Hi, concrete labs keep asking us for something to feed their compression testers. A technician lifts 100 and 150 mm test cubes in and out all day, and they're heavy, wet and gritty. I'd like us to build a six-axis robot arm on its own pedestal, with an air gripper. It takes a cube from a table, serves two testers and pushes each cube home. We want to sell the same arm for other handling work, so it's rated 20 kg at the flange and 1.65 m reach to the wrist centre, with the standard ISO 9409-1-40-4-M6 tool flange. Plan on 1,500 a year.

The base has to cover a full circle, since the testers can stand anywhere. The elbow needs at least 220° of travel to fold up between them. The wrist should bend 100° each way, and both wrist rolls should do a full turn each way. Speeds, each axis on its own: 150°/s for the three main axes, 300°/s for the wrist. A cube should land within 0.5 mm every time. Everything together, with pedestal and gripper, stays under 420 kg, and the pedestal's foot stays within a 750 mm circle. Labs hose the area down after each shift.

Our existing cabinet runs it: 400 V three-phase for the servo motors, 24 V for brakes, and joint positions over RS-422, which must survive a power cut. A fitter must be able to free any one brake from the base. There's 6 bar air on site. Aim for €12,000 in parts and labour. We machine castings from a local foundry and assemble drives. We can hob straight gears but not bevels, and we have no fitters to spare for scraping and hand fitting.

## Design

## What the cubes and the rating ask

A 150 mm cube weighs 0.15³ × 2,400 = 8.1 kg. With a 7 kg gripper that is 15 kg, inside the 20 kg rating. I design the flange for the rating at 3 g, about 600 N. The hardest holding case is the arm stretched level with 20 kg. The hardest accident is the stretched arm turning into its base stop at full speed.

## Where the links and drives go

The shoulder stands 150 mm forward of axis 1 and 445 mm up. The lower arm is 700 mm, and the wrist centre lies 795 mm out and 115 mm above axis 3. Reach is 150 + 700 + √(795² + 115²) = 1,653 mm.

| Choice | Taken | Rejected, and why |
|---|---|---|
| Elbow drive | motor and reducer at the elbow | Parallel rod from the shoulder: its dead centres keep it below 180°, and 220° is asked |
| Wrist motors | behind the elbow, driving through coaxial shafts | Motors 5 and 6 moved out to the wrist: 2 × 1.97 kg × 9.81 × 0.8 m = 31 Nm more, over a quarter of axis 2's spare torque, and their cables would wind with axis 4 |
| Base stop | swinging pin | Fixed pin: pin and lug meet (20 + 14) / 205 rad = 9.5° early on each side, so the circle is not closed |
| Large links | ductile iron | Aluminium: 2.4 times as flexible in the same section; the mass limit does not need it and the price speaks against it |

## Torque, axis by axis

Link masses are estimates: lower arm 47 kg, upper arm 65 kg, of which 30 kg is forearm and wrist.

| Axis | Ratio | Needed | Rated / peak, Nm | Motor at full speed |
|---|---|---|---|---|
| 1 | 147 | acceleration only | 1,150 / 2,900 | 4,290 rpm |
| 2 | 145 | 9.81 × (20×1.59 + 65×0.97 + 47×0.35) = 1,090 Nm | 1,200 / 3,000 | 4,230 |
| 3 | 141 | 9.81 × (20×0.89 + 30×0.57) = 340 Nm | 490 / 1,400 | 4,110 |
| 4 | 50.3 | 34 Nm, wrist bent | 88 / 200 | 3,020 |
| 5 | 60 | 9.81 × (8.1×0.28 + 7×0.17) = 34 Nm | 75 / 160 | 3,600 |
| 6 | 45 | below 15.1 × 9.81 × 0.07 = 10 Nm | 30 / 60 | 3,750 |

The motors allow 4,500 rpm. Axes 1 to 3 use bought cycloidal reducers, whose main bearings also carry the links. The stretched arm with its load has about 20×1.74² + 30×1.42² + 35×0.85² + 47×0.5² = 158 kg m² about axis 1.

The lower arm is a hollow box with 8 mm walls. Even if axis 2's full peak reached its cable windows, the bending stress would be 3,000 Nm / 125 cm³ = 24 MPa, about a tenth of ductile iron's yield. Stiffness sizes it, not strength.

## A full circle, and a stop that gives

The pin hangs from the frame and swings 19° either way. The frame passes 180° by about 2° before the pin is trapped against the base's lug. Peak torque puts 2,900 / 0.205 = 14 kN on it. Its 26 mm neck sees 14.1 kN × 71 mm / 1,726 mm³ = 580 MPa and stays elastic if the 42CrMo4 is quenched and tempered to 650 MPa yield, which its drawing must demand. In a full-speed crash, the arm's ½ × 158 × 3.05² = 735 J, plus that of motor 1 and its gears, should fold the pin before a casting breaks, which is to be worked out and tested. One shoulder screw frees it.

## A wrist without motors

Two spur stages turn the forearm in two taper roller bearings, 77 mm apart. The 600 N at the flange loads the front one with 600 × 725 / 77 = 5.6 kN. The last mesh has ground flanks and 0.05 mm of play, which is 2.5 minutes of arc at a 70 mm radius. The seats of both its shafts are bored in one set-up, so nobody adjusts it by hand.

Two coaxial shafts drive 15:1 hypoid sets in the wrist, and a mitre pair turns the flange. We cannot cut these, so they are bought as lapped pairs and set with shims chosen by measurement, without scraping. Together with the spur stages they save three more precision reducers, which serves the price.

## What is cast, cut and bought

At 1,500 a year, patterns and cores pay and pressure dies of this size do not. Sand casting asks for draft, core openings and about 3 mm of stock on machined faces.

| Pieces | Material | Process |
|---|---|---|
| Base, frame, lower arm, forearm | ductile iron | sand cast, milled or turned |
| Elbow housing, gear case, rear cover, wrist fork, side cover | A356-T6 | sand cast, machined |
| Spur gears and layshaft | 16MnCr5 | hobbed, case-hardened, ground where they fit |
| Outer shaft, tool flange, tilt housing, stop pin | 42CrMo4 | turned |
| Inner shaft | hardened shafting | turned ends |
| Support disc, cable tube | C45 | turned |
| Motor flange | 6061-T6 | turned |
| Gripper plate, jaws, pusher | 6061-T6 | milled |
| Pedestal | S235 | cut, welded, top plate tapped afterwards |
| Lids, caps, brackets, guards, retainer | DC01, S235 | laser cut, some bent |
| Dampers, jaw pads | NBR | moulded |
| Gaskets | EPDM | die cut |
| Tube liner | acetal | injection moulded |

Aluminium goes into the housings of elbow and wrist, which axis 2 must lift. Motors, reducers, bearings, seals, the gripper and its rotary feed-through are bought.

The gripper has 76 mm of stroke. Between the pads it opens to 172 mm and closes to 96 mm. The pusher stands beside it on the same plate.

## Water, cables and air

The gearing runs in oil behind lip seals and O-rings. Gaskets close the base's box, its connector plate and its underside. One harness rises through axis 1, where 540 mm of it share 180° of twist, or 333°/m. It crosses axes 2 and 3 in flat loops on the arm's outer face and ends at the elbow.

Two hoses and the gripper switch's lead continue in a conduit that winds round the forearm. The feed-through under the flange keeps them from winding on axis 6.

In the base, one board reads six resolvers and keeps turn counts on a battery. A second has six brake buttons, sunk 8 mm between two bars.

## Building and servicing it

Gearbox 1 goes into the frame, then come the stop pin, the base, motor 1, gearbox 2, motor 2 and the lower arm. The upper arm and the wrist are built on benches and fitted whole; a dowel and a diamond pin locate the wrist. The harness follows, through the open underside of the base, before the covers close and the pedestal is bolted on. The pinions of motors 4 to 6 pass through their motors' pilot bores, so each motor leaves with its pinion. Every joint has reamed holes for a zero gauge.

## Check against the brief

| Target | Verdict |
|---|---|
| 20 kg at 1.65 m | reach met: 1,653 mm; load not shown: axis 2 has 9 % in hand, but on estimated masses; the arm must be weighed with its new end stops, and lightened if too heavy |
| Base, full circle | met: ±180° |
| Elbow 220° | met: 255°, of which the new end stops may take 35° at most |
| Wrist bend 100°, rolls one turn, each way | met: 120° and 400° |
| 150 and 300°/s, each axis alone | met: 175, and 360 to 500°/s; not shown for axis 2 lifting 20 kg at full stretch: 1,090 Nm × 2.62 rad/s = 2.9 kW exceeds its motor's 2.8 kW, so its short-time torque must be checked |
| Cubes of 100 and 150 mm | met for size; grip on wet cubes and the push into the tester to be tested |
| Within 0.5 mm | to be tested |
| Below 420 kg | met: about 369 kg, on estimated masses |
| Foot within 750 mm | met: 660 mm |
| Standard flange | met: four M6 on a 40 mm circle, 50 mm spigot, 25 mm bore, 6 mm dowel hole |
| Cabinet, 6 bar air | met for 400 V, 24 V, RS-422 and 6 bar; whether its drives give the motors' 7, 3.5 and 1.8 A must be asked of the buyer |
| Positions survive a power cut | to be tested, with battery life |
| Any brake freed from the base | met while the cabinet supplies 24 V: six buttons |
| Hosing down | to be tested |
| €12,000 | not costed, which must be done before release; iron links, bought gear pairs and few special reducers serve it |

Weak spots, open until the change named with each is made:
- Axis 5 at full speed adds 60 × 45 = 2,700 rpm to motor 6, so axes 5 and 6 cannot always run flat out together; the controller must keep motor 6 within 4,500 rpm.
- Near the ends of axis 4's travel the conduit bends to an estimated 40 mm radius, half of what is usual. Its length and clamps must be reworked, or axis 4's travel cut towards the 360° asked; until then, a cell that goes there every cycle must treat it as a wear part. Its hoses also hold the cube, which falls when a hose bursts or the air fails. The gripper's closing port must therefore get a piloted check valve that keeps the jaws tight, with a hand vent to free a caught finger; how long it holds is to be tested. The manual asks for a cell valve with two coils, which keeps its position in a power cut; one with a return spring could open the jaws.
- The harness loops at axes 2 and 3 bend slightly tighter than usual; they need wider brackets, or cores rated for that radius.
- With the lower arm near level and the elbow bent down, the gripper can strike the pedestal's foot. That zone must be barred in the controller.
- The arm's rubber dampers are meant for a slow overrun, not a full-speed crash, and their lugs meet only part of the rubber. Dampers and lugs must be made to stop axes 2 and 3 at full speed with 20 kg; their size has to be worked out and crash-tested, and may cost some travel and weight.

Open points, missed so far and not yet in the model that follows. Both hold up its release:
- a gripper that keeps its cube without air or current; the check valve's place and hoses have to be worked out, as a block on the gripper's ports would meet the forearm at 115° of wrist bend
- end stops for axes 2 and 3 that stop the arm from full speed, even if they are spent by it

design.py (build123d, millimetres) builds the pieces and their assembly, and ends with product, the parts list, where each made piece names the folder of its shop programs. Its other words: bodies: what moves as one, the first standing still; joins: how the copies of a body hold; joints: a tree, each at 0 in the pose drawn; holds_by: the pair that keeps a setting, or hand, or load; couples: gears, screws, belts and cables; followers: pushed along until they touch; order: each copy with the way it comes from, and how far; show: about six seconds of the product at work; stands: false if it is held, hung or bolted down; mounted: what a wall, door or bench holds; pushed: stays until it is moved on; yearly: how many are made in a year; spec: the ratings, loads, sizes and flows of such a product; drives: what moves each axis; tools: tool points with their payload; unit: two parts of one bought reducer or screw; harnesses: wires and cables with their ends, holds and runs, cut to length. Part 1 of 5:

FILE: design.py
"""Six-axis industrial arm, 20 kg and 1.65 m, on its pedestal, with an air gripper for concrete test cubes."""

from collections import namedtuple
from functools import cache
from math import acos, atan2, cos, degrees, hypot, pi, radians, sin, sqrt, tan

from build123d import *

# Each link has its own frame: forward is -x, up is +z, and the lower arm is on the +y side.
# A place across an axis is (y, z) for X, (x, z) for Y and (x, y) for Z.
# A turned piece is a list of steps (diameter, length), from z = 0 upward.

Cut = namedtuple("Cut", "kind axis at d mouth floor")
Gear = namedtuple("Gear", "module teeth start end outside inside thinned", defaults=[0.08])
Angle = namedtuple("Angle", "foot rise width thickness holes")
Bush = namedtuple("Bush", "screw d collar web")


def cuts(kind, axis, places, d, mouth, floor):
    """Machined features: drill, tap, ream, spot (a plain recess), seat (H7, with a lead-in) or face (d is its two sizes)."""
    return [Cut(kind, axis, at, d, mouth, floor) for at in places]


def sealed_seat(axis, d, mouth, floor):
    """A seat with a rebate at its mouth for an O-ring."""
    rebate = mouth + (RING_DEEP if floor > mouth else -RING_DEEP)
    return cuts("spot", axis, MIDDLE, d + 2 * RING_WIDE, mouth, rebate) + cuts("seat", axis, MIDDLE, d, rebate, floor)


def polar(r, angle, about=(0, 0)):
    return (about[0] + r * cos(radians(angle)), about[1] + r * sin(radians(angle)))


def circle(d, count, about=(0, 0), start=None):
    first = 180 / count if start is None else start
    return [polar(d / 2, first + k * 360 / count, about) for k in range(count)]


def corners(u, v, about=(0, 0)):
    return [(about[0] + a * u / 2, about[1] + b * v / 2) for a, b in ((1, 1), (-1, 1), (-1, -1), (1, -1))]


def oblong(u0, u1, v0, v1, r):
    return [(u1, v1, r), (u0, v1, r), (u0, v0, r), (u1, v0, r)]


def length(steps):
    return sum(step[1] for step in steps)


def distance(a, b):
    return a.module * (a.teeth + b.teeth) / 2


def meshed(gear, centre, mate, mate_centre, mate_turn=0):
    """The turn at which a gear's teeth fall into its mate's gaps."""
    toward = degrees(atan2(centre[1] - mate_centre[1], centre[0] - mate_centre[0]))
    return (toward + 180 + 180 / gear.teeth + (toward - mate_turn) * mate.teeth / gear.teeth) % (360 / gear.teeth)


# ---------------------------------------------------------------- Axes
SHOULDER_AT = (-150, 445)
LOWER_LENGTH = 700
AXIS_4 = (0, 115)
FOREARM_LENGTH = 795
FLANGE_REACH = 85
POSE = {1: -40, 2: -42, 3: 40.5, 4: 0, 5: 91.5, 6: 0}
RANGE = {1: (-180, 180), 2: (-95, 155), 3: (-180, 75), 4: (-400, 400), 5: (-120, 120), 6: (-400, 400)}
SPEED = {1: 175, 2: 175, 3: 175, 4: 360, 5: 360, 6: 500}

# ---------------------------------------------------------------- Shop standards
MIDDLE = [(0, 0)]
STOCK = 3
EDGE = 0.5
LEAD_IN = 0.6
SLIP = 0.04
PILOT_PLAY = 0.14
TIGHT, SHRUNK = 0.03, 0.02
BEARING_FIT = 0.01
CUP_FIT = 0.1  # the cups of the forearm's taper bearings are shrunk into the aluminium case, and stay tight when it runs warm
SHIM = 1  # DIN 988, chosen to measure
END_FLOAT = 1  # behind the outer ring of a floating bearing
WAVE_FITTED, WAVE_FREE, WAVE_STRIP = 2, 2.8, 0.4  # a wave spring behind such a ring gives 70 N, and 45 to 95 as the stack strays by 0.3
PITCH = {3: 0.5, 4: 0.7, 5: 0.8, 6: 1, 8: 1.25, 10: 1.5, 12: 1.75, 16: 2, 20: 2.5}
HEAD = {3: (5.5, 2.5), 4: (7, 3), 5: (8.5, 4), 6: (10, 5), 8: (13, 6), 10: (16, 8), 12: (18, 10), 16: (24, 14)}
KEY_WIDTH, KEY_LENGTH, KEY_SUNK, KEY_PROUD = 4, 10, 2.5, 1.8  # DIN 6885 A, one size for the fast shafts: it backs up the friction of a press fit or an end screw
SHEET, HEAVY_SHEET = 3, 5  # bent to an inner radius of one thickness
GASKET, GASKET_GAP = 2, 1.6
RING_WIDE, RING_DEEP = 2.7, 1.5  # a face groove for a cord of 2
TRUNK, SADDLE_WIDTH, SADDLE_FOOT, SADDLE_HOLES = 22, 20, 2, [(0, -26), (0, 26)]  # the harness in its sleeve, and its clamps
SADDLE_FROM_TIP = 36  # on the upright of a bracket

# ---------------------------------------------------------------- Bought drives
Motor = namedtuple("Motor", "square length flange pilot holes screw chamfer shaft reach")
LARGE_MOTOR = Motor(118, 295, 14, 110, 145, 8, 26, 24, 50)
MIDDLE_MOTOR = Motor(100, 160, 12, 80, 110, 6, 30, 19, 35)
SMALL_MOTOR = Motor(62, 145, 8, 50, 70, 5, 19, 17, 8)
Reducer = namedtuple("Reducer", "flange spigot output length flange_from flange_to case_holes case_screw output_holes output_screw ratio")
REDUCER_1 = Reducer(268, 226, 200, 65, 37, 47, circle(246, 16), 10, circle(160, 12), 12, 36.75)
REDUCER_2 = Reducer(222, 182, 180, 80, 32, 54, circle(202, 16), 10, circle(116, 12), 12, 145)
REDUCER_3 = Reducer(184, 150, 148, 66, 22, 44, circle(168, 16), 8, circle(108, 12), 10, 141)

# ---------------------------------------------------------------- Gears
CENTRE_WHEEL = Gear(2, 108, 0, 20, [(220, 20)], [(72, 10), (186, 10)])
PINION_1 = Gear(2, 27, 0, 22, [(58, 22), (40, 46)], [(LARGE_MOTOR.shaft - SHRUNK, 68)])
WHEEL_4 = Gear(1, 140, 3, 20, [(72, 3), (142, 17)], [(62, 5), (33, 5), (37, 4), (122, 6)], 0.03)
LAYSHAFT = Gear(1, 18, 14, 33, [(12 - BEARING_FIT, 12), (15, 2), (20, 19), (16, 28), (14 + TIGHT, 14), (12 + BEARING_FIT, 8)], [], 0.02)
LAY_WHEEL = Gear(1, 110, 3, 12, [(26, 3), (112, 9)], [(14, 12)], 0.05)
# The seats of layshaft and forearm are bored in one set-up, to 0.02 between centres: wheel 4 has 0.05 of play, or 2.5 minutes of arc
WHEEL_5 = Gear(1, 128, 6, 14, [(38, 6), (130, 8)], [(24, 14)])
WHEEL_6 = Gear(1, 120, 6, 14, [(24, 6), (122, 8), (16, 1)], [(10 - SHRUNK, 15)])
SHANK = (10 + SHRUNK, 20)
PINION_4 = Gear(1, 17, 0, 10, [(19, 10), (14, 7.5), SHANK], [], 0.05)
PINION_5 = Gear(1, 32, 0, 10, [(34, 10), (16, 33), SHANK], [])
PINION_6 = Gear(1, 40, 0, 10, [(42, 10), (16, 18), SHANK], [])
WRIST_GEAR = Gear(1.25, 36, 0, 12, [(47.5, 12)], [(15, 12)])
SHAFT_GEAR = WRIST_GEAR._replace(inside=[(10, 12)])
TUBE_GEAR = WRIST_GEAR._replace(inside=[(24, 12)])
# The flanks of axis 4's gears are ground after hardening; they stand hobbed to size
# The mitre and hypoid pairs are generated, hardened and lapped by a gear maker. Shims set the mitre pair to 0.02 of play: axis 6 has 3 minutes of arc
MITRE_MODULE, MITRE_TEETH, MITRE_FACE, MITRE_THINNED = 2.5, 20, 11, 0.01
MITRE_FRONT, MITRE_BACK = 16, 27.5
FLANGE_SPLINE, WHEEL_SPLINE = Gear(0.7, 26, MITRE_FRONT, 25, [], [], 0), Gear(0.75, 30, 44, 58, [], [], 0)  # tight on their flanks
RUN_OUT, SPLINE_RELIEF, SPLINE_RELIEF_AT = 3, 20.4, 23.5  # the splines of the mitre pair are shaped, and the cutter runs out into a groove
HYPOID_RATIO, HYPOID_STARTS, HYPOID_LEAD, HYPOID_OFFSET = 15, 3, 14, 18
HYPOID_ROOT, HYPOID_TIP, HYPOID_CLEARANCE, HYPOID_FLANKS = 5, 8, 0.3, (35, 15)  # the pinion's radii and pressure angles
HYPOID_THREAD, HYPOID_INSIDE, HYPOID_OUTSIDE = {5: (37, 56), 6: (34, 56)}, {5: 84, 6: 78}, {5: 110, 6: 98}  # wheel 6 passes through the far seal of axis 5

# ---------------------------------------------------------------- Pedestal and base
PEDESTAL, PLATE = 220, 20
FLOOR_PLATE, TOP_PLATE, PLATE_HOLE = 660, 560, 260
COLUMN, COLUMN_WALL = 457, 10  # EN 10220 pipe; its wall stands under the feet, just inside their bolts
ANCHORS = circle(610, 4)
FEET = (60, 180, 300)
FOOT_BOLTS, PEDESTAL_EARTH_AT = [polar(245, a) for a in FEET], polar(250, 240)
FOOT_TOP, DECK, DECK_UNDER, SKIRT = 32, 140, 116, 5
BASE_OUTSIDE = [(0, SKIRT, 0), (238, SKIRT, 0), (235, 94, 14), (219, 117, 8), (150, 125, 10), (134, 139, 6), (111, 141, 0), (110, DECK + 6, 0), (0, DECK + 6, 0)]
BASE_ROOM = [(0, 24, 0), (142, 24, 0), (152, 13, 0), (228, 13, 8), (226, 91, 10), (213, 108, 8), (146, 115, 6), (130, 128, 4), (108, 129, 4), (100, DECK_UNDER - STOCK, 0), (0, DECK_UNDER - STOCK, 0)]
FOOT_SIDE = [(125, -10, 0), (276, -10, 0), (274, 38, 12), (214, 124, 12), (125, 132, 0)]
FOOT_POCKET = [(300, FOOT_TOP + 2, 0), (182, FOOT_TOP + 2, 20), (154, 80, 30), (148, 140, 0), (300, 140, 0)]
RIBS = [180 + side * 22.5 * k for side in (1, -1) for k in (1, 2, 3, 4)]
BASE_LUG = [(112, 160, 44), (128, 174, 18.5), (160, 182, 8)]  # z, front and half width; the stop pin lies flat on its flanks
LABEL_PAD_AT, LABEL_PAD = 254, oblong(-18, 18, 38, 68, 5)
FOOT_HOLE = (0, 13)
BOX_FRONT, BOX_REAR, BOX_HALF, BOX_TOP, BOX_FLOOR = 236, 396, 140, 196, 22
BOX_MIDDLE = ((BOX_FRONT + BOX_REAR) / 2, 0)
LID_HOLES = corners(128, 256) + corners(140, 128) + [(-70, 0), (70, 0), (0, -128), (0, 128)]  # screws 70 apart at most keep a lid of 3 flat on its gasket
LID_SCREWS = [(BOX_MIDDLE[0] + x, y) for x, y in LID_HOLES]
PANEL_MIDDLE = (0, 100)
PANEL_SCREWS = corners(196, 136, PANEL_MIDDLE) + corners(66, 136, PANEL_MIDDLE) + circle(196, 2, PANEL_MIDDLE, 0)
LID_OPENING, PANEL_OPENING = oblong(-62, 62, -118, 118, 14), oblong(-88, 88, 42, 158, 12)
BOTTOM_COVER, BOTTOM_OPENING, BOTTOM_SCREWS, BOTTOM_SEAT = 286, 246, circle(268, 12), 11
TUBE_SCREWS = circle(80, 4)
MEASURING_BOARD, MEASURING_HOLES = (90, 150), corners(78, 138) + [(-39, 0), (39, 0)]
MEASURING_AT = (316, 0)
MEASURING_PADS = [(MEASURING_AT[0] + x, y) for x, y in MEASURING_HOLES]
RESOLVER_SOCKETS = {n: (-30 + 14 * ((n - 1) // 3), 28 - 28 * ((n - 1) % 3)) for n in POSE}
EARTH_PADS, RING_TERMINAL = [(300, 92), (300, -92)], 0.8
BRAKE_AMPS = {1: 0.5, 2: 0.5, 3: 0.4, 4: 0.25, 5: 0.25, 6: 0.25}
BRAKE_BOARD, BRAKE_HOLES = (60, 130), corners(48, 118) + [(-24, 0), (24, 0)]
BUTTONS = [(12, -45 + 18 * k) for k in range(6)]
GUARD, GUARD_SLOT, GUARD_LENGTH = 12, 16, 120  # the buttons lie 8 deep between two bars that only a finger enters; water runs out at both ends
STANDOFF = 10
BOARD = 1.6
BASE_BRACKET_AT, BASE_BRACKET_SEAT = (0, 140), BOX_FRONT + 7
DRAIN_AT, DRAIN_FACE = (0, 125), -143
SUMP_AT = (-37.5, 0)  # a gallery leads from the foot of gearbox 1 to the drain plug
CABLE_TUBE = ([(96, 8), (60 - SLIP, 24), (56, 146)], [(48, 178)])
TUBE_LEAD_IN = (2, 4)  # drop and run to ISO 6194-1: the tube enters its seal against the lip
LINER_FACE = [(20.2, 180, 0), (21.9, -13, 10), (34.5, -13, 2.3), (34.8, 0, 0)]  # the harness turns in a smooth liner with a bell mouth
LINER_BACK = [(32.8, 0, 0), (32.5, -11, 0.4), (23.9, -11, 8), (22.2, 180, 0)]
LINER_SCREWS, LINER_EAR = circle(80, 2, start=0), 3
BASE_CUTS = [
    *cuts("spot", "Z", FOOT_BOLTS, 90, -STOCK, 0),
    *cuts("spot", "Z", MIDDLE, 290, SKIRT, BOTTOM_SEAT),
    *cuts("spot", "Z", MIDDLE, 196, DECK_UNDER - STOCK - 1, DECK_UNDER),
    *sealed_seat("Z", 60, DECK_UNDER, DECK + 7),
    *cuts("tap", "Z", TUBE_SCREWS, 5, DECK_UNDER, DECK_UNDER + 12),
    *cuts("tap", "Z", BOTTOM_SCREWS, 5, BOTTOM_SEAT, BOTTOM_SEAT + 9),
    *cuts("spot", "Z", MIDDLE, 226, DECK + 6, DECK + 4),
    *cuts("seat", "Z", MIDDLE, REDUCER_1.output, DECK + 4, DECK),
    *cuts("face", "Z", [BOX_MIDDLE], (176, 296), BOX_TOP + STOCK, BOX_TOP),
    *cuts("drill", "Z", REDUCER_1.output_holes, 13.5, DECK, DECK_UNDER - 2),
    *cuts("spot", "Z", FOOT_BOLTS, 40, FOOT_TOP + 3, FOOT_TOP),
    *cuts("drill", "Z", FOOT_BOLTS, 17.5, FOOT_TOP, -1),
    *cuts("tap", "Z", [polar(184, a) for a in RIBS], 8, 126, 108),
    *cuts("tap", "Z", LID_SCREWS, 5, BOX_TOP, BOX_TOP - 12),
    *cuts("spot", "Z", MEASURING_PADS + EARTH_PADS, 22, BOX_FLOOR + STOCK, BOX_FLOOR),
    *cuts("tap", "Z", MEASURING_PADS, 3, BOX_FLOOR, BOX_FLOOR - 8),
    *cuts("tap", "Z", EARTH_PADS, 5, BOX_FLOOR, BOX_FLOOR - 11),
    *cuts("face", "X", [PANEL_MIDDLE], (296, 210), BOX_REAR + 6, BOX_REAR),
    *cuts("tap", "X", PANEL_SCREWS, 5, BOX_REAR, BOX_REAR - 9),
    *cuts("tap", "X", circle(16, 2, BASE_BRACKET_AT), 6, BASE_BRACKET_SEAT, BASE_BRACKET_SEAT - 12),
    *cuts("spot", "X", [DRAIN_AT], 50, DRAIN_FACE - 11, DRAIN_FACE),
    *cuts("tap", "X", [DRAIN_AT], 20, DRAIN_FACE, DRAIN_FACE + 15),
    *cuts("drill", "X", [DRAIN_AT], 9, DRAIN_FACE + 18, SUMP_AT[0] + 1),
    *cuts("tap", "X", [FOOT_HOLE], 8, -276, -264),
    *cuts("drill", "Z", [SUMP_AT], 8, DECK, DRAIN_AT[1]),
]

# ---------------------------------------------------------------- Frame
DRUM_FOOT, DRUM_TOP, DRUM_RADIUS = 168, 290, 138
COLLAR_BORE, COLLAR_TOP = 50, 330  # its grommet turns with the frame and shuts the base's cable room
DRUM_OUTSIDE = [(0, DRUM_FOOT - STOCK, 0), (DRUM_RADIUS, DRUM_FOOT - STOCK, 0), (DRUM_RADIUS, 254, 14), (116, 286, 14), (0, 288, 0)]
DRUM_ROOM = [(0, 160, 0), (110, 160, 0), (110, 204, 0), (117, 211, 0), (117, 252, 10), (102, 272, 10), (55, 272, 4), (54, 249, 2), (39.5, 249, 0), (39.5, 259, 0), (31, 259, 0), (31, DRUM_TOP, 0), (COLLAR_BORE / 2, DRUM_TOP, 0), (COLLAR_BORE / 2, COLLAR_TOP + 4, 0), (0, COLLAR_TOP + 4, 0)]
NECK = [
    (198, [(-146, -54, 20), (-90, -75, 25), (-30, -30, 20), (-30, 80, 20), (-120, 70, 25)]),
    (226, [(-226, -60, 24), (-96, -88, 30), (-30, -30, 20), (-30, 106, 20), (-205, 104, 30)]),
    (275, [(-245, -44, 30), (-100, -88, 30), (-31, -30, 20), (-31, 116, 20), (-228, 116, 30)]),
    (340, [(-259, -20, 24), (-108, -82, 24), (-32, -28, 16), (-32, 120, 16), (-243, 120, 24)]),
    (440, [(-278, 3, 8), (-112, -32, 12), (-20, 3, 8), (-26, 120, 12), (-274, 120, 12)]),
]
NECK_POCKETS = [  # floor and outline
    (-36, [(-150, 284, 8), (-62, 284, 8), (-62, 328, 6), (-104, 314, 20), (-150, 306, 8)]),
    (46, [(-196, 246, 10), (-138, 246, 8), (-122, 282, 10), (-46, 282, 8), (-46, 372, 4), (-92, 338, 40), (-150, 322, 60), (-224, 342, 8)]),
]
BARREL_END, MOTOR_2_SEAT, REDUCER_2_AT = 125, 30, 60
BARREL_OUTSIDE = [(0, 0, 0), (131, 0, 3), (130, BARREL_END, 5), (0, BARREL_END, 0)]
BOWL = [(0, -120, 0), (125, -120, 0), (122, MOTOR_2_SEAT + 2, 16), (0, MOTOR_2_SEAT + 2, 0)]
BARREL_ROOM = [(0, 10, 0), (52, 10, 0), (52, 46, 0), (100, 46, 3), (100, 56, 3), (88, 56, 0), (88, 95, 0), (110, 95, 0), (110, 130, 0), (0, 130, 0)]
MOTOR_1_AT, MOTOR_1_SEAT = (distance(CENTRE_WHEEL, PINION_1), 0), 300
CENTRE_WHEEL_AT, CENTRE_WHEEL_SCREWS = 222, circle(92, 6)
CENTRE_GEAR_FLOAT = 0.5  # over its upper bearing, so that the reducer's screws never clamp it
STOP_PIN_AT, STOP_PIN_PIVOT, STOP_PIN_MOUTH, STOP_PIN_SWING = (-205, 0), 262, 222, 19
STOP_PIN, STOP_PIN_EYE, STOP_PIN_POCKET = [(40, 66), (26, 68)], 120, oblong(-13.5, 13.5, -27.6, 27.6, 13)
STOP_PIN_ROOF = STOP_PIN_PIVOT + 21  # the pocket is cored, and milled this far
PIVOT_SCREW, PIVOT_SEAT = [(10, 16), (12, 70), (18, 8)], -238  # thread, shoulder and head
NOSE = [(0, 214, 0), (42, 214, 0), (43, 284, 24), (24, 322, 0), (0, 322, 0)]
DRUM_SCREW, DRUM_SCREW_SEAT = (66, 207), -125
POD_POST_AT, POD_POST_SEAT, TIE_POST = (136, 244), -64, 28
DRUM_POST_AT, DRUM_POST_SEAT = (40, 80), 290  # a tie post holds the harness under the lower arm's sweep
BOWL_PLUGS = [polar(95, a, SHOULDER_AT) for a in (86, 170)]
BOWL_PLUG_SEAT = 18
BOWL_DRAIN = polar(97, 270, SHOULDER_AT)
FILLER_AT, FILLER_SEAT = polar(112, 234), 286  # gearbox 1 is filled to 28 under this face, over its gears and half its upper bearing
DRUM_PLUG = (20, 226)
EYE = [(-110, 566, 4), (6, 560, 18), (10, 462, 4), (-60, 440, 4)]
EYE_HOLE = [(-46, 546, 6), (-8, 545, 8), (-7, 492, 4)]
GUSSET = [(-50, 510, 0), (-50, 400, 0), (40, 388, 16), (40, 280, 0), (60, 280, 0), (60, 440, 10)]
EQUIPMENT_HOLES = [(-62, 553), (41, 440)]
FRAME_BRACKET_AT, FRAME_BRACKET_SEAT, FRAME_BRACKET_TURN = (-20, 262), 146, 140  # its saddle points at axis 2
STRAP_BRACKET = Angle(54, 34, 24, SHEET, [(29, 0), (45, 0)])
LOOP_BRACKET = Angle(50, 118, 40, HEAVY_SHEET, [(24, 0), (40, 0)])
FRAME_CUTS = [
    *cuts("spot", "Z", MIDDLE, 284, DRUM_FOOT - STOCK, DRUM_FOOT),
    *cuts("seat", "Z", MIDDLE, REDUCER_1.spigot, DRUM_FOOT, 210),
    *cuts("tap", "Z", REDUCER_1.case_holes, 10, DRUM_FOOT, DRUM_FOOT + 24),
    *cuts("spot", "Z", [STOP_PIN_AT], 90, 196, STOP_PIN_MOUTH),
    *cuts("face", "Z", [MOTOR_1_AT], (132, 132), MOTOR_1_SEAT + STOCK, MOTOR_1_SEAT),
    *cuts("seat", "Z", [MOTOR_1_AT], LARGE_MOTOR.pilot, MOTOR_1_SEAT, MOTOR_1_SEAT - 9),
    *cuts("tap", "Z", circle(LARGE_MOTOR.holes, 4, MOTOR_1_AT), 8, MOTOR_1_SEAT, MOTOR_1_SEAT - 19),
    *cuts("seat", "Z", MIDDLE, 85, 249, 262 + CENTRE_GEAR_FLOAT),
    *cuts("spot", "Z", MIDDLE, 78, 262 + CENTRE_GEAR_FLOAT, 263),
    *cuts("seat", "Z", MIDDLE, 72, 263, 281),
    *cuts("spot", "Z", [FILLER_AT], 24, FILLER_SEAT + STOCK, FILLER_SEAT),
    *cuts("spot", "Y", [SHOULDER_AT], 226, BARREL_END, REDUCER_2_AT + REDUCER_2.flange_from),
    *cuts("seat", "Y", [SHOULDER_AT], REDUCER_2.spigot, REDUCER_2_AT + REDUCER_2.flange_from, REDUCER_2_AT - 2),
    *cuts("tap", "Y", circle(202, 16, SHOULDER_AT), 10, REDUCER_2_AT + REDUCER_2.flange_from, 70),
    *cuts("spot", "Y", [FRAME_BRACKET_AT], 50, FRAME_BRACKET_SEAT + STOCK, FRAME_BRACKET_SEAT),
    *cuts("tap", "Y", circle(16, 2, FRAME_BRACKET_AT, -FRAME_BRACKET_TURN), 6, FRAME_BRACKET_SEAT, FRAME_BRACKET_SEAT - 12),
    *cuts("spot", "Y", [SHOULDER_AT], 164, BOWL_PLUG_SEAT - STOCK, MOTOR_2_SEAT),
    *cuts("spot", "Y", [*BOWL_PLUGS, BOWL_DRAIN], 32, BOWL_PLUG_SEAT - STOCK, BOWL_PLUG_SEAT),
    *cuts("seat", "Y", [SHOULDER_AT], LARGE_MOTOR.pilot, MOTOR_2_SEAT, 50),
    *cuts("tap", "Y", circle(LARGE_MOTOR.holes, 4, SHOULDER_AT), 8, MOTOR_2_SEAT, 51),
    *cuts("tap", "Y", BOWL_PLUGS, 12, BOWL_PLUG_SEAT, 44),
    *cuts("tap", "Y", [BOWL_DRAIN], 16, BOWL_PLUG_SEAT, 51),
    *cuts("tap", "Y", EQUIPMENT_HOLES, 8, -2, 19),
    *cuts("spot", "Y", [DRUM_PLUG], 42, -146, -142),
    *cuts("tap", "Y", [DRUM_PLUG], 16, -142, -108),
    *cuts("spot", "X", [(0, STOP_PIN_PIVOT)], 22, -249, PIVOT_SEAT),
    *cuts("ream", "X", [(0, STOP_PIN_PIVOT)], PIVOT_SCREW[1][0], PIVOT_SEAT, PIVOT_SEAT + PIVOT_SCREW[1][1] + 1),
    *cuts("tap", "X", [(0, STOP_PIN_PIVOT)], PIVOT_SCREW[0][0], PIVOT_SEAT + PIVOT_SCREW[1][1], PIVOT_SEAT + length(PIVOT_SCREW[:2]) + 3),
]
FILLER_CUTS = [*cuts("drill", "Z", [FILLER_AT], 10, FILLER_SEAT, 248), *cuts("tap", "Z", [FILLER_AT], 12, FILLER_SEAT, FILLER_SEAT - 14)]
FRAME_JIG_CUTS = [
    *cuts("tap", "Y", [DRUM_SCREW], 6, DRUM_SCREW_SEAT, DRUM_SCREW_SEAT + 12),
    *cuts("tap", "Y", [POD_POST_AT], 5, POD_POST_SEAT, POD_POST_SEAT + 8),
    *cuts("tap", "Z", [DRUM_POST_AT], 5, DRUM_POST_SEAT, DRUM_POST_SEAT - 8),
]

# ---------------------------------------------------------------- Lower arm
ARM_OUTER, ARM_PARTING, ARM_WALL, ARM_RELIEF = 212, 156, 8, 420
ARM_ROWS = [(0, 103, 131), (90, 99, 127), (175, 91, 119), (264, 82, 110), (380, 73, 101), (500, 68, 97), (600, 67, 96), (700, 67, 96)]  # z, half width, inner face
HUBS = [(0, 0), (0, LOWER_LENGTH)]
HUB_2_SEAT, HUB_2_WEB = REDUCER_2_AT + REDUCER_2.length, 160
REDUCER_3_AT = 94
HUB_3_SEAT, HUB_3_WEB = REDUCER_3_AT + REDUCER_3.length, 178
CAP, CAP_SCREWS, CAP_SEAT = 170, circle(157, 4), 208
ARM_WINDOW = oblong(-26, 30, 396, 484, 24)
CABLE_WINDOWS = [oblong(-24, 24, 205, 295, 20), oblong(-24, 24, 415, 505, 20)]
SADDLES_AT, SADDLE_SEAT, ARM_EARTH_AT = (186, 524), 216, (48, 290)
DAMPER, DAMPER_BUSH = (60, 52, 15), Bush(8, 11, 16, 2)  # the rubber gives half its height before the lug meets the screw
DAMPERS = [(88, (178, 208)), (72, (130, 588))]  # half width at the seat, place
ARM_BOSSES, ARM_MARK = [(-1, 197), (20, 186)], oblong(46, 66, 174, 192, 4)  # on the inner face; the block is the zero mark of axis 2
GATE_FLAT = -105.5
ARM_CUTS = [
    *cuts("face", "Z", [(0, 170)], (60, 100), GATE_FLAT - 5, GATE_FLAT),
    *cuts("seat", "Y", HUBS[:1], REDUCER_2.output, 128, HUB_2_SEAT),
    *cuts("seat", "Y", HUBS[1:], REDUCER_3.output, 150, HUB_3_SEAT),
    *cuts("drill", "Y", REDUCER_2.output_holes, 13.5, HUB_2_SEAT, HUB_2_WEB + 4),
    *cuts("drill", "Y", circle(108, 12, HUBS[1]), 11, HUB_3_SEAT, HUB_3_WEB + 4),
    *cuts("spot", "Y", HUBS, CAP + 2, ARM_OUTER + 2, CAP_SEAT),
    *cuts("spot", "Y", HUBS[:1], 140, HUB_2_WEB + 8, HUB_2_WEB),
    *cuts("spot", "Y", HUBS[1:], 140, HUB_3_WEB + 8, HUB_3_WEB),
    *cuts("tap", "Y", [(x, z + hub[1]) for hub in HUBS for x, z in CAP_SCREWS], 5, CAP_SEAT, CAP_SEAT - 12),
    *cuts("spot", "Y", [(0, z) for z in SADDLES_AT], 86, SADDLE_SEAT + STOCK, SADDLE_SEAT),
    *cuts("spot", "Y", [ARM_EARTH_AT], 26, SADDLE_SEAT + STOCK, SADDLE_SEAT),
    *cuts("tap", "Y", [(x, z) for z in SADDLES_AT for _, x in SADDLE_HOLES], 6, SADDLE_SEAT, SADDLE_SEAT - 15),
    *cuts("tap", "Y", [ARM_EARTH_AT], 5, SADDLE_SEAT, SADDLE_SEAT - 15),
    *[cut for side in (1, -1) for half, at in DAMPERS for cut in (
        *cuts("face", "X", [at], (200, 56), side * (half + 4), side * half),
        *cuts("tap", "X", [at], 8, side * half, side * (half - 18)))],
]

# ---------------------------------------------------------------- Elbow
ELBOW_HALF, ELBOW_TOP = 87, 238
CASE_FRONT, CASE_JOINT, COVER_JOINT, NOSE_END = -140, -80, -30, -254
BULKHEAD_FRONT, BULKHEAD_REAR = -68, -54
CASE_OUTLINE = oblong(-ELBOW_HALF, ELBOW_HALF, -38, ELBOW_TOP, 30)
HOUSING_OUTLINE = oblong(-ELBOW_HALF, ELBOW_HALF, -120, ELBOW_TOP, 30)
CASE_SCREWS, CASE_SCREW_SEAT = [(-76, 8), (-76, 68), (-76, 181), (0, 227), (76, 181), (76, 60), (45, -27)], -108  # the lowest near screw stands clear of the lug
STOP_SCREW, STOP_SCREW_SEAT = CASE_SCREWS[5], -133  # under the stop lug a long screw goes through a full boss
NICHE_SCREWS = [at for at in CASE_SCREWS if at != STOP_SCREW]
CASE_DOWELS = [(-76, 163), (77, 76)]  # the second lies behind the stop lug and takes its blow
LAYSHAFT_AT = (0, AXIS_4[1] - distance(WHEEL_4, LAYSHAFT))
WRIST_MOTORS = {4: polar(distance(LAY_WHEEL, PINION_4), 125, LAYSHAFT_AT), 5: polar(distance(WHEEL_5, PINION_5), 116, AXIS_4), 6: polar(distance(WHEEL_6, PINION_6), 64, AXIS_4)}
BOSS, BOSS_FACE, MOTOR_3_SEAT = 196, 88, 76
BOSS_SCREWS = [at for at in REDUCER_3.case_holes if at[0] > CASE_JOINT + 8]
MOTOR_FLANGE = ([(140 - PILOT_PLAY, 12), (BOSS - 4, 28)], [(MIDDLE_MOTOR.pilot, 14), (REDUCER_3.spigot, 26)])
FLANGE_PLUG_AT, FLANGE_PLUG_SEAT = (0, 96), 94  # fill and drain of gearbox 3
BOSS_OUTLINE = [(CASE_JOINT - STOCK, -52, 0), (-42, -BOSS / 2, 20), (BOSS / 2, -BOSS / 2, 97), (BOSS / 2, BOSS / 2, 97), (-42, BOSS / 2, 20), (CASE_JOINT - STOCK, 52, 0)]
BOSS_BACKING = [(100, 62, 0), (60, 62, 8), (60, -8, 10), (45, -22, 0), (45, -50, 0), (100, -50, 0)]  # keeps 6 of wall between the oil and the boss's seat and threads
FOAM, FOAM_GAP = 10, 7  # between two cast faces
MOTOR_3_POCKET = [(-53, -21, 4), (-32, -42, 4), (0, -42, 4), (0, 42, 4), (-32, 42, 4), (-53, 21, 4)]  # lets the motor out of mesh, so that it can be changed in place
CABLE_ENTRY = (-40, -80)
LOAD_BOSSES = [(-44, 194), (-44, 111)]
OIL_WAY, OIL_WAY_END = (-56, 44), -262
LUG = [(6, 60, 0), (6, -50, 6), (-86, -52, 6), (-86, -10, 6), (-40, 20, 10), (-40, 60, 0)]
STOP_LUG_FOOT = [(-84, 165, 8), (-139, 165, 8), (-139, 42, 8), (-88, 50, 8)]
STOP_LUG = [  # y and outline of a buttress that runs into the front wall; its rear and lower faces meet the upper dampers flat
    (76, STOP_LUG_FOOT), (ELBOW_HALF + 1, STOP_LUG_FOOT),
    (95, [(-89, 158, 8), (-139, 158, 8), (-139, 59.4, 8), (-89, 70, 8)]),
    (143, [(-89, 138, 8), (-116, 138, 8), (-139, 59.4, 8), (-89, 70, 8)]),
]
SPARE_HOLE, LUG_SCREW, LUG_SCREW_SEAT = (-26, 219), (-242, 13), -60  # for the user's equipment
ELBOW_BRACKET_AT, ELBOW_BRACKET_SEAT, ELBOW_BRACKET_TURN = (-185, 126), 76, -60  # its saddle points at axis 3
LUG_POST_AT, LUG_POST_SEAT = (-238, 8), LUG[0][0]  # the harness is tied to a post behind the lug
ELBOW_BRACKET = Angle(50, 188, 40, HEAVY_SHEET, LOOP_BRACKET.holes)
INNER_BRACKET_AT, INNER_BRACKET = (40, -78), STRAP_BRACKET._replace(rise=140)
# The cable tray is a channel that opens to the near side. Its web lies on z = 0, and its foot stands on the -x side of x = 0
TRAY_LENGTH, TRAY_HALF, TRAY_FOOT, TRAY_FOOT_HALF, TRAY_RELIEF = 92, 40, 55, 33, 5
TRAY_SIDE, TRAY_WINDOW = (50, 18), (14, 12, 30)  # a side's height at the foot and at the tip; the harness window's half width, and its reach along web and foot
TRAY_WEB, TRAY_SADDLE_AT = CABLE_ENTRY[0] + TRUNK / 2 + SHEET, 74
TRAY_SCREWS = [(-55, -104), (-71, -104), (-71, -56)]
TRAY_HOLES = [(CABLE_ENTRY[1] - z, TRAY_WEB - y) for y, z in TRAY_SCREWS]
TRAY_CUTS = cuts("tap", "Z", [(TRAY_SADDLE_AT, y) for _, y in SADDLE_HOLES], 6, 0, SHEET + 3)
TOOL_CLAMP_AT, TOOL_OUTLET_AT = (-120, -24), (-43, -40)
COVER_RIM = COVER_JOINT + GASKET_GAP  # both rims are milled flat
RIM_FACE = [(130, 250), (-130, 250), (-130, -140), (130, -140), (130, -BOSS / 2), (58, -BOSS / 2), (58, BOSS / 2), (130, BOSS / 2)]  # the housing's, all round but for the boss
BULGE_STEPS = [(-70, 90), (-78, -12)]  # where the housing's bulge starts, and its top: the lower part stands forward as a ledge
HOOD_ROWS = [(COVER_RIM, 87, ELBOW_TOP, 30), (75, 83, 235, 30), (168, 79, 227, 30), (181, 75, 222, 27), (187, 67, 213, 20)]  # x, half width, top, corner
BULGE_ROWS = [(COVER_RIM, -112, 86, -120, 76), (90, -109.5, 81, -106, 72), (205, -96, 75, -68, 58), (236, -91, 70, -30, 52), (244, -84, 62, -12, 46)]  # x, near, far, bottom, top
COVER_SCREWS, COVER_EAR = [(-86, 202), (86, 202), (-100, 58), (-104, -110), (86, 118), (40, -119)], 14
HOOD_RIDGES = (-46, 46)  # they run out forward into the roof
COVER_CUTS = [*cuts("face", "X", [(-10, 56)], (220, 380), COVER_RIM - STOCK, COVER_RIM), *cuts("drill", "X", COVER_SCREWS, 5.5, COVER_RIM, COVER_RIM + COVER_EAR + 1)]
HOUSING_CUTS = [
    *cuts("face", "X", [(0, 56)], (190, 380), CASE_JOINT - STOCK, CASE_JOINT),
    *cuts("seat", "X", [AXIS_4], 26, CASE_JOINT, CASE_JOINT + 8 + WAVE_FITTED),
    *cuts("seat", "X", [LAYSHAFT_AT], 28, BULKHEAD_FRONT, BULKHEAD_FRONT + 8 + WAVE_FITTED),
    *cuts("tap", "X", CASE_SCREWS, 8, CASE_JOINT, CASE_JOINT + 20),
    *cuts("ream", "X", CASE_DOWELS, 10, CASE_JOINT, CASE_JOINT + 16),
    *cuts("tap", "X", TRAY_SCREWS, 6, CASE_JOINT, CASE_JOINT + 12),
    *cuts("spot", "X", WRIST_MOTORS.values(), 83, BULKHEAD_REAR + STOCK + 1, BULKHEAD_REAR),
    *cuts("seat", "X", WRIST_MOTORS.values(), SMALL_MOTOR.pilot, BULKHEAD_REAR, BULKHEAD_FRONT - 1),
    *cuts("tap", "X", [p for at in WRIST_MOTORS.values() for p in circle(SMALL_MOTOR.holes, 4, at)], 5, BULKHEAD_REAR, BULKHEAD_REAR - 9.5),
    *cuts("tap", "X", circle(16, 2, INNER_BRACKET_AT, 0), 6, BULKHEAD_REAR + STOCK, BULKHEAD_REAR - 9),
    *cuts("tap", "X", COVER_SCREWS, 5, COVER_JOINT, COVER_JOINT - 13),
    *cuts("spot", "X", [CABLE_ENTRY], 44, BULKHEAD_REAR + STOCK, CASE_JOINT - 1),
    *cuts("spot", "Y", MIDDLE, BOSS + 18, BOSS_FACE + STOCK, BOSS_FACE),
    *cuts("seat", "Y", MIDDLE, 140, BOSS_FACE, MOTOR_3_SEAT - 2),
    *cuts("tap", "Y", BOSS_SCREWS, 8, BOSS_FACE, BOSS_FACE - 18),
    *cuts("tap", "Y", LOAD_BOSSES, 8, -93, -83),
    *cuts("tap", "Z", [TOOL_OUTLET_AT], 16, ELBOW_TOP, ELBOW_TOP - 13),
]
FRONT_BEARING_AT, REAR_BEARING_AT, LOCKNUT_AT, CASE_FLOOR = -242, -163, -146, -131
LAYSHAFT_FROM, LAY_WASHER_SEAT, LAY_NEEDLES = CASE_FLOOR - LAYSHAFT.outside[0][1], CASE_FLOOR - 1, (19, 12)  # the needle bearing's outside and width
CASE_CUTS = [
    *cuts("face", "X", [(0, 100)], (190, 290), CASE_JOINT + STOCK, CASE_JOINT),
    *cuts("spot", "X", [AXIS_4], 104, CASE_FLOOR, LOCKNUT_AT),  # room for the locknut's socket
    *cuts("seat", "X", [AXIS_4], 90 - CUP_FIT, LOCKNUT_AT, REAR_BEARING_AT),
    *cuts("spot", "X", [LAYSHAFT_AT], 23, CASE_FLOOR, LAY_WASHER_SEAT),
    *cuts("seat", "X", [LAYSHAFT_AT], LAY_NEEDLES[0], LAY_WASHER_SEAT, LAY_WASHER_SEAT - LAY_NEEDLES[1] - EDGE),
    *cuts("drill", "X", NICHE_SCREWS, 9, CASE_JOINT, CASE_SCREW_SEAT - 4),
    *cuts("drill", "X", [STOP_SCREW], 9, CASE_JOINT, STOP_SCREW_SEAT - 1),
    *cuts("ream", "X", CASE_DOWELS, 10, CASE_JOINT, CASE_JOINT - 16),
    *cuts("spot", "X", [AXIS_4], 144, NOSE_END - STOCK - 9, NOSE_END),
    *cuts("seat", "X", [AXIS_4], 100 - CUP_FIT, NOSE_END, FRONT_BEARING_AT + 20),
    *cuts("spot", "X", NICHE_SCREWS, 17, CASE_SCREW_SEAT - 4, CASE_SCREW_SEAT),
    *cuts("spot", "X", [STOP_SCREW], 17, CASE_FRONT, STOP_SCREW_SEAT),
    *cuts("spot", "X", [OIL_WAY], 40, OIL_WAY_END - STOCK, OIL_WAY_END),
    *cuts("tap", "X", [OIL_WAY], 12, OIL_WAY_END, OIL_WAY_END + 18),
    *cuts("tap", "X", [(-22, -42), (-68, -43)], 6, NOSE_END + 2, NOSE_END + 14),
    *cuts("tap", "Y", [(-238, -22)], 12, -86, -68),
    *cuts("tap", "Y", [LUG_SCREW], 5, LUG_SCREW_SEAT, LUG_SCREW_SEAT + 14),
    *cuts("tap", "Y", circle(16, 2, ELBOW_BRACKET_AT, -ELBOW_BRACKET_TURN), 6, ELBOW_BRACKET_SEAT, ELBOW_BRACKET_SEAT - 12),
    *cuts("tap", "Y", [LUG_POST_AT], 5, LUG_POST_SEAT, LUG_POST_SEAT - 8),
    *cuts("tap", "Z", [TOOL_CLAMP_AT], 8, ELBOW_TOP, ELBOW_TOP - 10),
]
SPARE_CUTS = cuts("tap", "X", [SPARE_HOLE], 6, CASE_FRONT, CASE_FRONT + 8)

# ---------------------------------------------------------------- Forearm, along x from axis 3
TUBE_END, WRIST_FACE, WRIST_FLANGE = -126, 165, 16
FOREARM_END = WRIST_FACE - FOREARM_LENGTH
FOREARM_OUTSIDE = [(0, FOREARM_END + 4, 0), (60, FOREARM_END + 4, 0), (58, -606, 10), (42, -580, 30), (51, -318, 20), (69, -296, 30), (70, NOSE_END + 1, 0), (43, NOSE_END + 4, 0), (43, -239, 0), (38, -236, 0), (35.5, TUBE_END + STOCK, 0), (0, TUBE_END + STOCK, 0)]
FOREARM_ROOM = [(0, -660, 0), (16, -660, 0), (16, -606, 0), (33, -585, 10), (42, -312, 10), (56, -290, 10), (56, -268, 8), (24, -264, 6), (24, -160, 0), (16, -148, 0), (16, -96, 0), (0, -96, 0)]
JOURNAL = [(80, 13), (70 + BEARING_FIT, 22), (67, 55), (65, 33), (62 + BEARING_FIT, 6)]
WHEEL_4_SCREWS = circle(50, 8)
WRIST_OUTLINE = oblong(-75, 75, -62, 62, 42)
WRIST_SCREWS = [(-54, 38), (54, 38), (-26, -54), (26, -54)]
WRIST_DOWELS = [(0, 53), (0, -55)]
PINIONS = {n: (side * sqrt(distance(WRIST_GEAR, TUBE_GEAR) ** 2 - HYPOID_OFFSET ** 2), -HYPOID_OFFSET) for n, side in ((5, -1), (6, 1))}
FOREARM_SEATS = cuts("seat", "X", MIDDLE, 37, TUBE_END, TUBE_END - 7) + cuts("seat", "X", MIDDLE, 37, FOREARM_END, FOREARM_END + 14 + END_FLOAT)
FOREARM_CUTS = [
    *cuts("tap", "X", WHEEL_4_SCREWS, 5, TUBE_END, TUBE_END - 13),
    *cuts("drill", "X", WRIST_SCREWS, 9, FOREARM_END, FOREARM_END + WRIST_FLANGE + 1),
    *cuts("ream", "X", WRIST_DOWELS, 6, FOREARM_END, FOREARM_END + 9),
    *cuts("drill", "X", [PINIONS[5]], 25, FOREARM_END, FOREARM_END + 5),  # room for that pinion's end screw
]
OUTER_SHAFT = ([(24 + TIGHT, 12), (25 + BEARING_FIT, 17), (28, 483), (25 + BEARING_FIT, 23), (24 + TIGHT, 14)], [(16, 14), (15, 535)])
INNER_SHAFT = [(10 + SHRUNK, 12), (12, 552), (10 + BEARING_FIT, 23)]

# ---------------------------------------------------------------- Wrist, from its centre
CHEEK, COVER_SEAT, SLOT_HALF, DRUM = 75, -62, 18.5, 100
# The fork's bore steps down from the cover, so that each seal and the bearing reach their own seat untouched. A seat is (diameter, mouth, floor)
COVER_BORE, NEAR_SEAL, FAR_SEAL, DRUM_BEARING = 117, (115, -29, 19.5), (113, 19.5, 25.5), (111, 25.5, 31)
DRUM_RING, NEAR_SEAL_AT = 5, -22  # the width of both seals and the bearing
DRUM_FROM, DRUM_TO, DRUM_LEAD_IN = -32, 32.5, (0.8, 1.5)  # one track, plunge-ground and hard-chromed to size
CHROME = 0.025
DRUM_GROUND = DRUM - 2 * CHROME  # the steel under the chrome
HYPOID_HAND = {5: 1, 6: -1}  # right and left
PINION_TURN = {n: meshed(WRIST_GEAR, at, TUBE_GEAR, (0, 0)) for n, at in PINIONS.items()}
WHEEL_TURN = {5: POSE[5] - 90, 6: 180 / MITRE_TEETH - POSE[5]}
NEEDLE_SEAT, INNER_BEARING, OUTER_BEARING, FLANGE_BEARING, WHEEL_BACK = 58, 31, 59, 30, 57
GEAR_PLANE, GEAR_FLOOR = {5: 150, 6: 136}, 122
PINION_SEAT = GEAR_FLOOR - 15.9
PINION_STUB, PINION_KEY, PINION_TAP = 11.5, 5, 15  # under the gear, which slides on (H6/h5); an end screw clamps gear, spacers and bearing
SPACER, END_WASHER = 14, 5
RETAINER, RETAINER_SCREWS = 5, [(side * y, z) for side in (1, -1) for y, z in ((50, 5), (17, -30))]
GEAR_ROOM = [(-66.5, -44, 23), (66.5, -44, 23), (66.5, 6, 16), (28, 42, 16), (-28, 42, 16), (-66.5, 6, 16)]  # its walls and floor are milled
WRIST_RING_OFFSET, WRIST_RING_CORD, WRIST_GROOVE = 3, 1.5, (2, 1.15)
SIDE_SCREWS = [polar(66, 180 + side * a) for side in (1, -1) for a in (23, 68, 113)] + [(77, -44), (78, 0), (77, 44)]
SIDE_SCREW_SEAT = -70
WRIST_PLUG, WRIST_CLAMP_AT, WRIST_CLAMP_SEAT = (128, 30), (148, 0), -83
FORK_CUTS = [
    *cuts("face", "Y", [(10, 0)], (176, 180), COVER_SEAT - 12, COVER_SEAT),
    *sealed_seat("Y", COVER_BORE, COVER_SEAT, NEAR_SEAL[1]),
    *[cut for seat in (NEAR_SEAL, FAR_SEAL, DRUM_BEARING) for cut in cuts("seat", "Y", MIDDLE, *seat)],
    *cuts("spot", "Y", MIDDLE, 107, DRUM_BEARING[2], 37),
    *cuts("spot", "Y", MIDDLE, 58, 56, 60),
    *cuts("seat", "Y", MIDDLE, 37, 60, OUTER_BEARING + 12),
    *cuts("spot", "Y", MIDDLE, 31, OUTER_BEARING + 12, OUTER_BEARING + 13),
    *cuts("tap", "Y", SIDE_SCREWS, 6, COVER_SEAT, COVER_SEAT + 14),
    *cuts("spot", "Y", [WRIST_PLUG], 22, -74, -64),
    *cuts("tap", "Y", [WRIST_PLUG], 12, -64, -36),
    *cuts("spot", "Y", [WRIST_CLAMP_AT], 26, WRIST_CLAMP_SEAT - 2, WRIST_CLAMP_SEAT),
    *cuts("tap", "Y", [WRIST_CLAMP_AT], 8, WRIST_CLAMP_SEAT, WRIST_CLAMP_SEAT + 10),
    *cuts("face", "X", MIDDLE, (156, 134), WRIST_FACE + STOCK, WRIST_FACE),
    *cuts("seat", "X", PINIONS.values(), 35, GEAR_FLOOR, PINION_SEAT),
    *cuts("ream", "X", PINIONS.values(), 24, PINION_SEAT, NEEDLE_SEAT),
    *cuts("drill", "X", PINIONS.values(), 19, NEEDLE_SEAT, 40),
    *cuts("ream", "X", WRIST_DOWELS, 6, WRIST_FACE, WRIST_FACE - 9),
    *cuts("tap", "X", RETAINER_SCREWS, 6, GEAR_FLOOR, GEAR_FLOOR - 13),
    *cuts("tap", "X", WRIST_SCREWS, 8, WRIST_FACE, WRIST_FACE - 22),
]
SPIGOT = [(COVER_BORE - 2 * SLIP, 4), (32, 2), (25 + BEARING_FIT, 16)]
HEAD_ROOM, HEAD_ROOM_FLOOR = (34, 86), -65.5  # for the screws of the hypoid wheel
SIDE_COVER_CUTS = [
    *cuts("spot", "Y", SIDE_SCREWS, 15, -78, SIDE_SCREW_SEAT),
    *cuts("drill", "Y", SIDE_SCREWS, 6.6, SIDE_SCREW_SEAT, COVER_SEAT + 1),
    *cuts("spot", "Y", MIDDLE, 26, -80, -76),
    *cuts("tap", "Y", MIDDLE, 12, -76, -63),
    *cuts("drill", "Y", MIDDLE, 8, -60, -38),
]
TILT_FROM, TILT_END, WHEEL_5_PILOT, DISC_SEAT = -50, -55, 53, 22.5

TILT_HOUSING = ([(WHEEL_5_PILOT + BEARING_FIT, 5), (73, DRUM_FROM - TILT_FROM), (DRUM_GROUND, DRUM_TO - DRUM_FROM)], [(47, 15), (40, 11.5), (56, 51), (76, 10)])
GEAR_POCKET, GEAR_POCKET_FLOOR = oblong(-29.5, 29.5, -4, 28.5, 9), -28.5  # for the mitre gear
WHEEL_5_SCREWS = circle(63, 8)
TORQUE_PIN, TORQUE_PIN_AT, TORQUE_PIN_SEAT = [(5, 9.5), (6, 55), (10, 4.5)], (-36, 0), -31  # thread, shoulder and head
TORQUE_PIN_WAY = [(40, -18), (100, 84), (40, 84)]  # a groove in the fork lets it pass to the end of axis 5
TILT_CUTS = [
    *cuts("tap", "Y", WHEEL_5_SCREWS, 5, TILT_FROM, TILT_FROM + 11),
    *[cut for side in (1, -1) for cut in (
        *cuts("seat", "Z", MIDDLE, 37, side * DRUM / 2, side * FLANGE_BEARING),
        *cuts("spot", "Z", MIDDLE, 32, side * FLANGE_BEARING, side * 22))],
    *cuts("spot", "Z", [TORQUE_PIN_AT], 12, -40, TORQUE_PIN_SEAT),
    *cuts("tap", "Z", [TORQUE_PIN_AT], TORQUE_PIN[0][0], TORQUE_PIN_SEAT, TORQUE_PIN_SEAT + 11),
]
SUPPORT_DISC = ([(76 + SHRUNK, 10), (56, 10.5)], [(66, 6), (37, 2.5), (42, 12)])
# ISO 9409-1-40-4-M6: 50 h8 spigot, 25 H7 bore, four M6 and a 6 H7 dowel hole on a 40 circle
TOOL_FLANGE = FLANGE_SPLINE._replace(
    start=FLANGE_REACH + MITRE_FRONT, end=FLANGE_REACH + MITRE_FRONT + 8, inside=[(25, 5), (0, 130)],
    outside=[(50 - SLIP, 3), (63, 5), (28, 35), (20 + BEARING_FIT, 12), (19.5, 35), (16, 11), (19.5, 8), (12 + BEARING_FIT, 16), (10, 10)])
TOOL_SCREWS, TOOL_DOWEL = circle(40, 4), [(20, 0)]
FLANGE_CUTS = [*cuts("tap", "Z", TOOL_SCREWS, 6, 0, 10.5), *cuts("ream", "Z", TOOL_DOWEL, 6, 0, 9)]

# ---------------------------------------------------------------- Calibration
# Each joint has a 4 H7 hole on either side. At the axis's zero the two are parallel and in one plane, and take a two-pin gauge.
ZERO_HOLES = {piece: [Cut("ream", axis, at, 4, mouth, mouth - 6 * mouth / abs(mouth)) for axis, at, mouth in holes] for piece, holes in {
    "Base": [("Y", (0, 139), 141)],
    "Frame": [("Y", (0, 178), DRUM_RADIUS), ("X", (112, SHOULDER_AT[1]), -280)],
    "Lower arm": [("X", (148, 0), -107), ("X", (168, LOWER_LENGTH), 96)],
    "Motor flange": [("X", (106, 0), 96)],
    "Gear case": [("Y", (-246, AXIS_4[1]), 68)],
    "Forearm": [("Y", (-262, 0), 70)],
    "Wrist fork": [("Z", (0, 25), 72)],
    "Tilt housing": [("X", (0, 0), -DRUM / 2)],
    "Tool flange": [("Y", (0, 16), 14)],
}.items()}

# ---------------------------------------------------------------- Gripper, from the flange's face
# The adapter is a rotary feed-through. Its ring takes the hoses, and a pin on the tilt housing keeps it from turning with axis 6
ADAPTER, ADAPTER_RING = ([(60, 12), (50, 20), (56, 3), (25 - SLIP, 4)], [(12, 39)]), (50.2, 60, 22.2, -22.8)  # the ring's bore, outside, width and lower face
ADAPTER_PORT, ADAPTER_INLET, ADAPTER_OUTLET, INLET_TURN, PORT_PITCH = 38, -7, -29, 70, 7  # reach and levels of the ports
ADAPTER_CUTS = [*cuts("drill", "Z", TOOL_SCREWS, 6.6, 0, -36), *cuts("ream", "Z", TOOL_DOWEL, 6, 0, -10)]
TOOL_PLATE, TOOL_PLATE_TOP, TOOL_PLATE_UNDER = (-115, 95, -48, 48), -35, -49
GRIPPER_AT, PUSHER_AT = (-70, 0), (73, 0)
GRIPPER_SCREWS, PUSHER_SCREWS = corners(60, 70, GRIPPER_AT), corners(24, 76, PUSHER_AT)
JAW, JAW_TOP, JAW_INSIDE, JAW_STROKE = (80, 16, 174), -58, 106, 38
JAW_SCREWS, PAD_AT, PAD_HOLES = corners(38, 29, (0, -29)), (0, -127), (52, 62)
PAD, PAD_BUSH = (80, 94, 20), Bush(5, 8, 11, 11)
PUSHER_FOOT = -149
TOOL_PLATE_CUTS = [
    *cuts("spot", "Z", TOOL_SCREWS, 11, TOOL_PLATE_UNDER, TOOL_PLATE_UNDER + 7),
    *cuts("drill", "Z", TOOL_SCREWS, 6.6, TOOL_PLATE_UNDER + 7, TOOL_PLATE_TOP + 1),
    *cuts("tap", "Z", PUSHER_SCREWS, 6, TOOL_PLATE_UNDER, TOOL_PLATE_TOP + 3),
    *cuts("spot", "Z", GRIPPER_SCREWS, 14, TOOL_PLATE_TOP, TOOL_PLATE_TOP - 8),
    *cuts("drill", "Z", GRIPPER_SCREWS, 9, TOOL_PLATE_UNDER, TOOL_PLATE_TOP + 1),
]
JAW_CUTS = [
    *cuts("spot", "Y", JAW_SCREWS, 16, JAW[1], JAW[1] - 9),
    *cuts("drill", "Y", JAW_SCREWS, 9, JAW[1] - 9, -1),
    *cuts("tap", "Y", corners(*PAD_HOLES, PAD_AT), 5, 0, 10),
]
POST_CUTS = [*cuts("drill", "Z", corners(24, 76), 6.6, TOOL_PLATE_UNDER, TOOL_PLATE_UNDER - 11), *cuts("drill", "Z", corners(24, 76), 6.6, PUSHER_FOOT, PUSHER_FOOT + 7)]
SHOE = (40, 116, 14)
SHOE_CUTS = cuts("tap", "Z", corners(24, 76), 6, 0, -SHOE[2] - 3)


# ================================================================ Features
AXES = {"X": Vector(1, 0, 0), "Y": Vector(0, 1, 0), "Z": Vector(0, 0, 1)}
LESS = Mode.SUBTRACT


def point(axis, level, at=(0, 0)):
    u, v = at[:2]
    return Vector({"X": (level, u, v), "Y": (u, level, v), "Z": (u, v, level)}[axis])


def on(axis, level, at=(0, 0), way=1, turn=0):
    """A place whose z runs along the axis, or against it."""
    return Location(Plane(point(axis, level, at), x_dir=AXES["Y" if axis == "X" else "X"], z_dir=AXES[axis] * way)) * Rot(0, 0, turn)


def rod(d, start, end, at=(0, 0), axis="Z", d_end=None):
    plane = Plane(on(axis, start, at, 1 if end > start else -1))
    if d_end is None:
        return Solid.make_cylinder(d / 2, abs(end - start), plane)
    return Solid.make_cone(d / 2, d_end / 2, abs(end - start), plane)


def block(x0, x1, y0, y1, z0, z1):
    return Solid.make_box(x1 - x0, y1 - y0, z1 - z0, Plane((x0, y0, z0)))


def contour(outline, axis, level):
    """A closed wire through corners (u, v, radius)."""
    spots, ends, edges = [point(axis, level, corner) for corner in outline], [], []
    for k, here in enumerate(spots):
        r = outline[k][2] if len(outline[k]) > 2 else 0
        back, ahead = (spots[k - 1] - here).normalized(), (spots[(k + 1) % len(spots)] - here).normalized()
        half = radians(back.get_angle(ahead)) / 2
        ends.append([here + back * (r / tan(half)), here + (back + ahead).normalized() * (r / sin(half) - r), here + ahead * (r / tan(half))] if r else [here])
    for k, corner in enumerate(ends):
        edges.append(Edge.make_line(ends[k - 1][-1], corner[0]))
        if len(corner) > 1:
            edges.append(Edge.make_three_point_arc(*corner))
    return Wire(edges)


def inset(outline, wall):
    """A convex outline, drawn anticlockwise, with its sides moved in by wall."""
    spots, moved = [Vector(corner[:2]) for corner in outline], []
    for k, here in enumerate(spots):
        back, ahead = (spots[k - 1] - here).normalized(), (spots[(k + 1) % len(spots)] - here).normalized()
        p = here + (back + ahead) * (wall / sin(radians(back.get_angle(ahead))))
        moved.append((p.X, p.Y, max(outline[k][2] - wall, 2)))
    return moved


def prism(outline, start, end, axis="Z"):
    return Solid.extrude(Face(contour(outline, axis, start)), AXES[axis] * (end - start))


def lofted(rows, axis="Z", ruled=True):
    return Solid.make_loft([contour(outline, axis, level) for level, outline in rows], ruled)


def spun(section, axis="Z", at=(0, 0)):
    """A section of corners (radius, level, corner radius), revolved about the axis."""
    return Solid.revolve(Face(contour(section, "Y", 0)), 360, Axis.Z).transform_shape(Plane(on(axis, 0, at)).reverse_transform)


def profile(steps, inside=False, start=0, edge=EDGE):
    """The corners (radius, z) of turned steps, with every free edge chamfered."""
    line, z, way = [], start, -1 if inside else 1
    for k, (d, run) in enumerate(steps):
        drops = [way * (d - steps[j][0]) / 2 if 0 <= j < len(steps) else edge for j in (k - 1, k + 1)]
        first, last = (min(edge, drop) if drop > 0.2 and d else 0 for drop in drops)
        line += [(d / 2 - way * first, z), (d / 2, z + first), (d / 2, z + run - last), (d / 2 - way * last, z + run)]
        z += run
    return [p for k, p in enumerate(line) if k == 0 or hypot(p[0] - line[k - 1][0], p[1] - line[k - 1][1]) > 1e-6]


def turned(outside, inside=(), start=0, axis="Z", edge=EDGE):
    bore = profile(inside or [(0, length(outside))], True, start, edge)
    return spun(profile(outside, False, start, edge) + bore[::-1], axis)


def cutter(cut):
    """The room that a machined feature takes."""
    depth, r, way = abs(cut.mouth - cut.floor), 0 if cut.kind == "face" else cut.d / 2, 1 if cut.mouth > cut.floor else -1
    if cut.kind == "face":
        return prism(corners(*cut.d, cut.at), cut.floor, cut.mouth + way, cut.axis)
    section = [(0, 1), (r, 1), (r, -depth)]
    if cut.kind == "seat":
        section = [(0, 1), (r + LEAD_IN, 1), (r + LEAD_IN, 0), (r, -LEAD_IN), (r, -depth)]
    if cut.kind in ("tap", "ream"):
        r, depth = pilot(cut)[0] / 2, pilot(cut)[1]
        section += [(r, section[-1][1]), (r, -depth)]
    section.append((0, -depth - (0 if cut.kind in ("seat", "spot") else r * tan(radians(31 if cut.d >= 25 else 20)))))  # large drills have a point of 118 degrees, the others of 140
    return on(cut.axis, cut.mouth, cut.at, way) * spun(section)


def pilot(cut):
    """Diameter and depth of the drilled hole under a thread or a reamed hole."""
    depth = abs(cut.mouth - cut.floor)
    return (cut.d - PITCH[cut.d], depth + 2 * PITCH[cut.d]) if cut.kind == "tap" else (cut.d - 0.2, depth + 0.5)


def machine(features):
    for kinds in (("face",), ("spot",), ("seat",), ("drill",), ("tap", "ream")):
        if tools := [cutter(cut) for cut in features if cut.kind in kinds]:
            add(tools, mode=LESS)
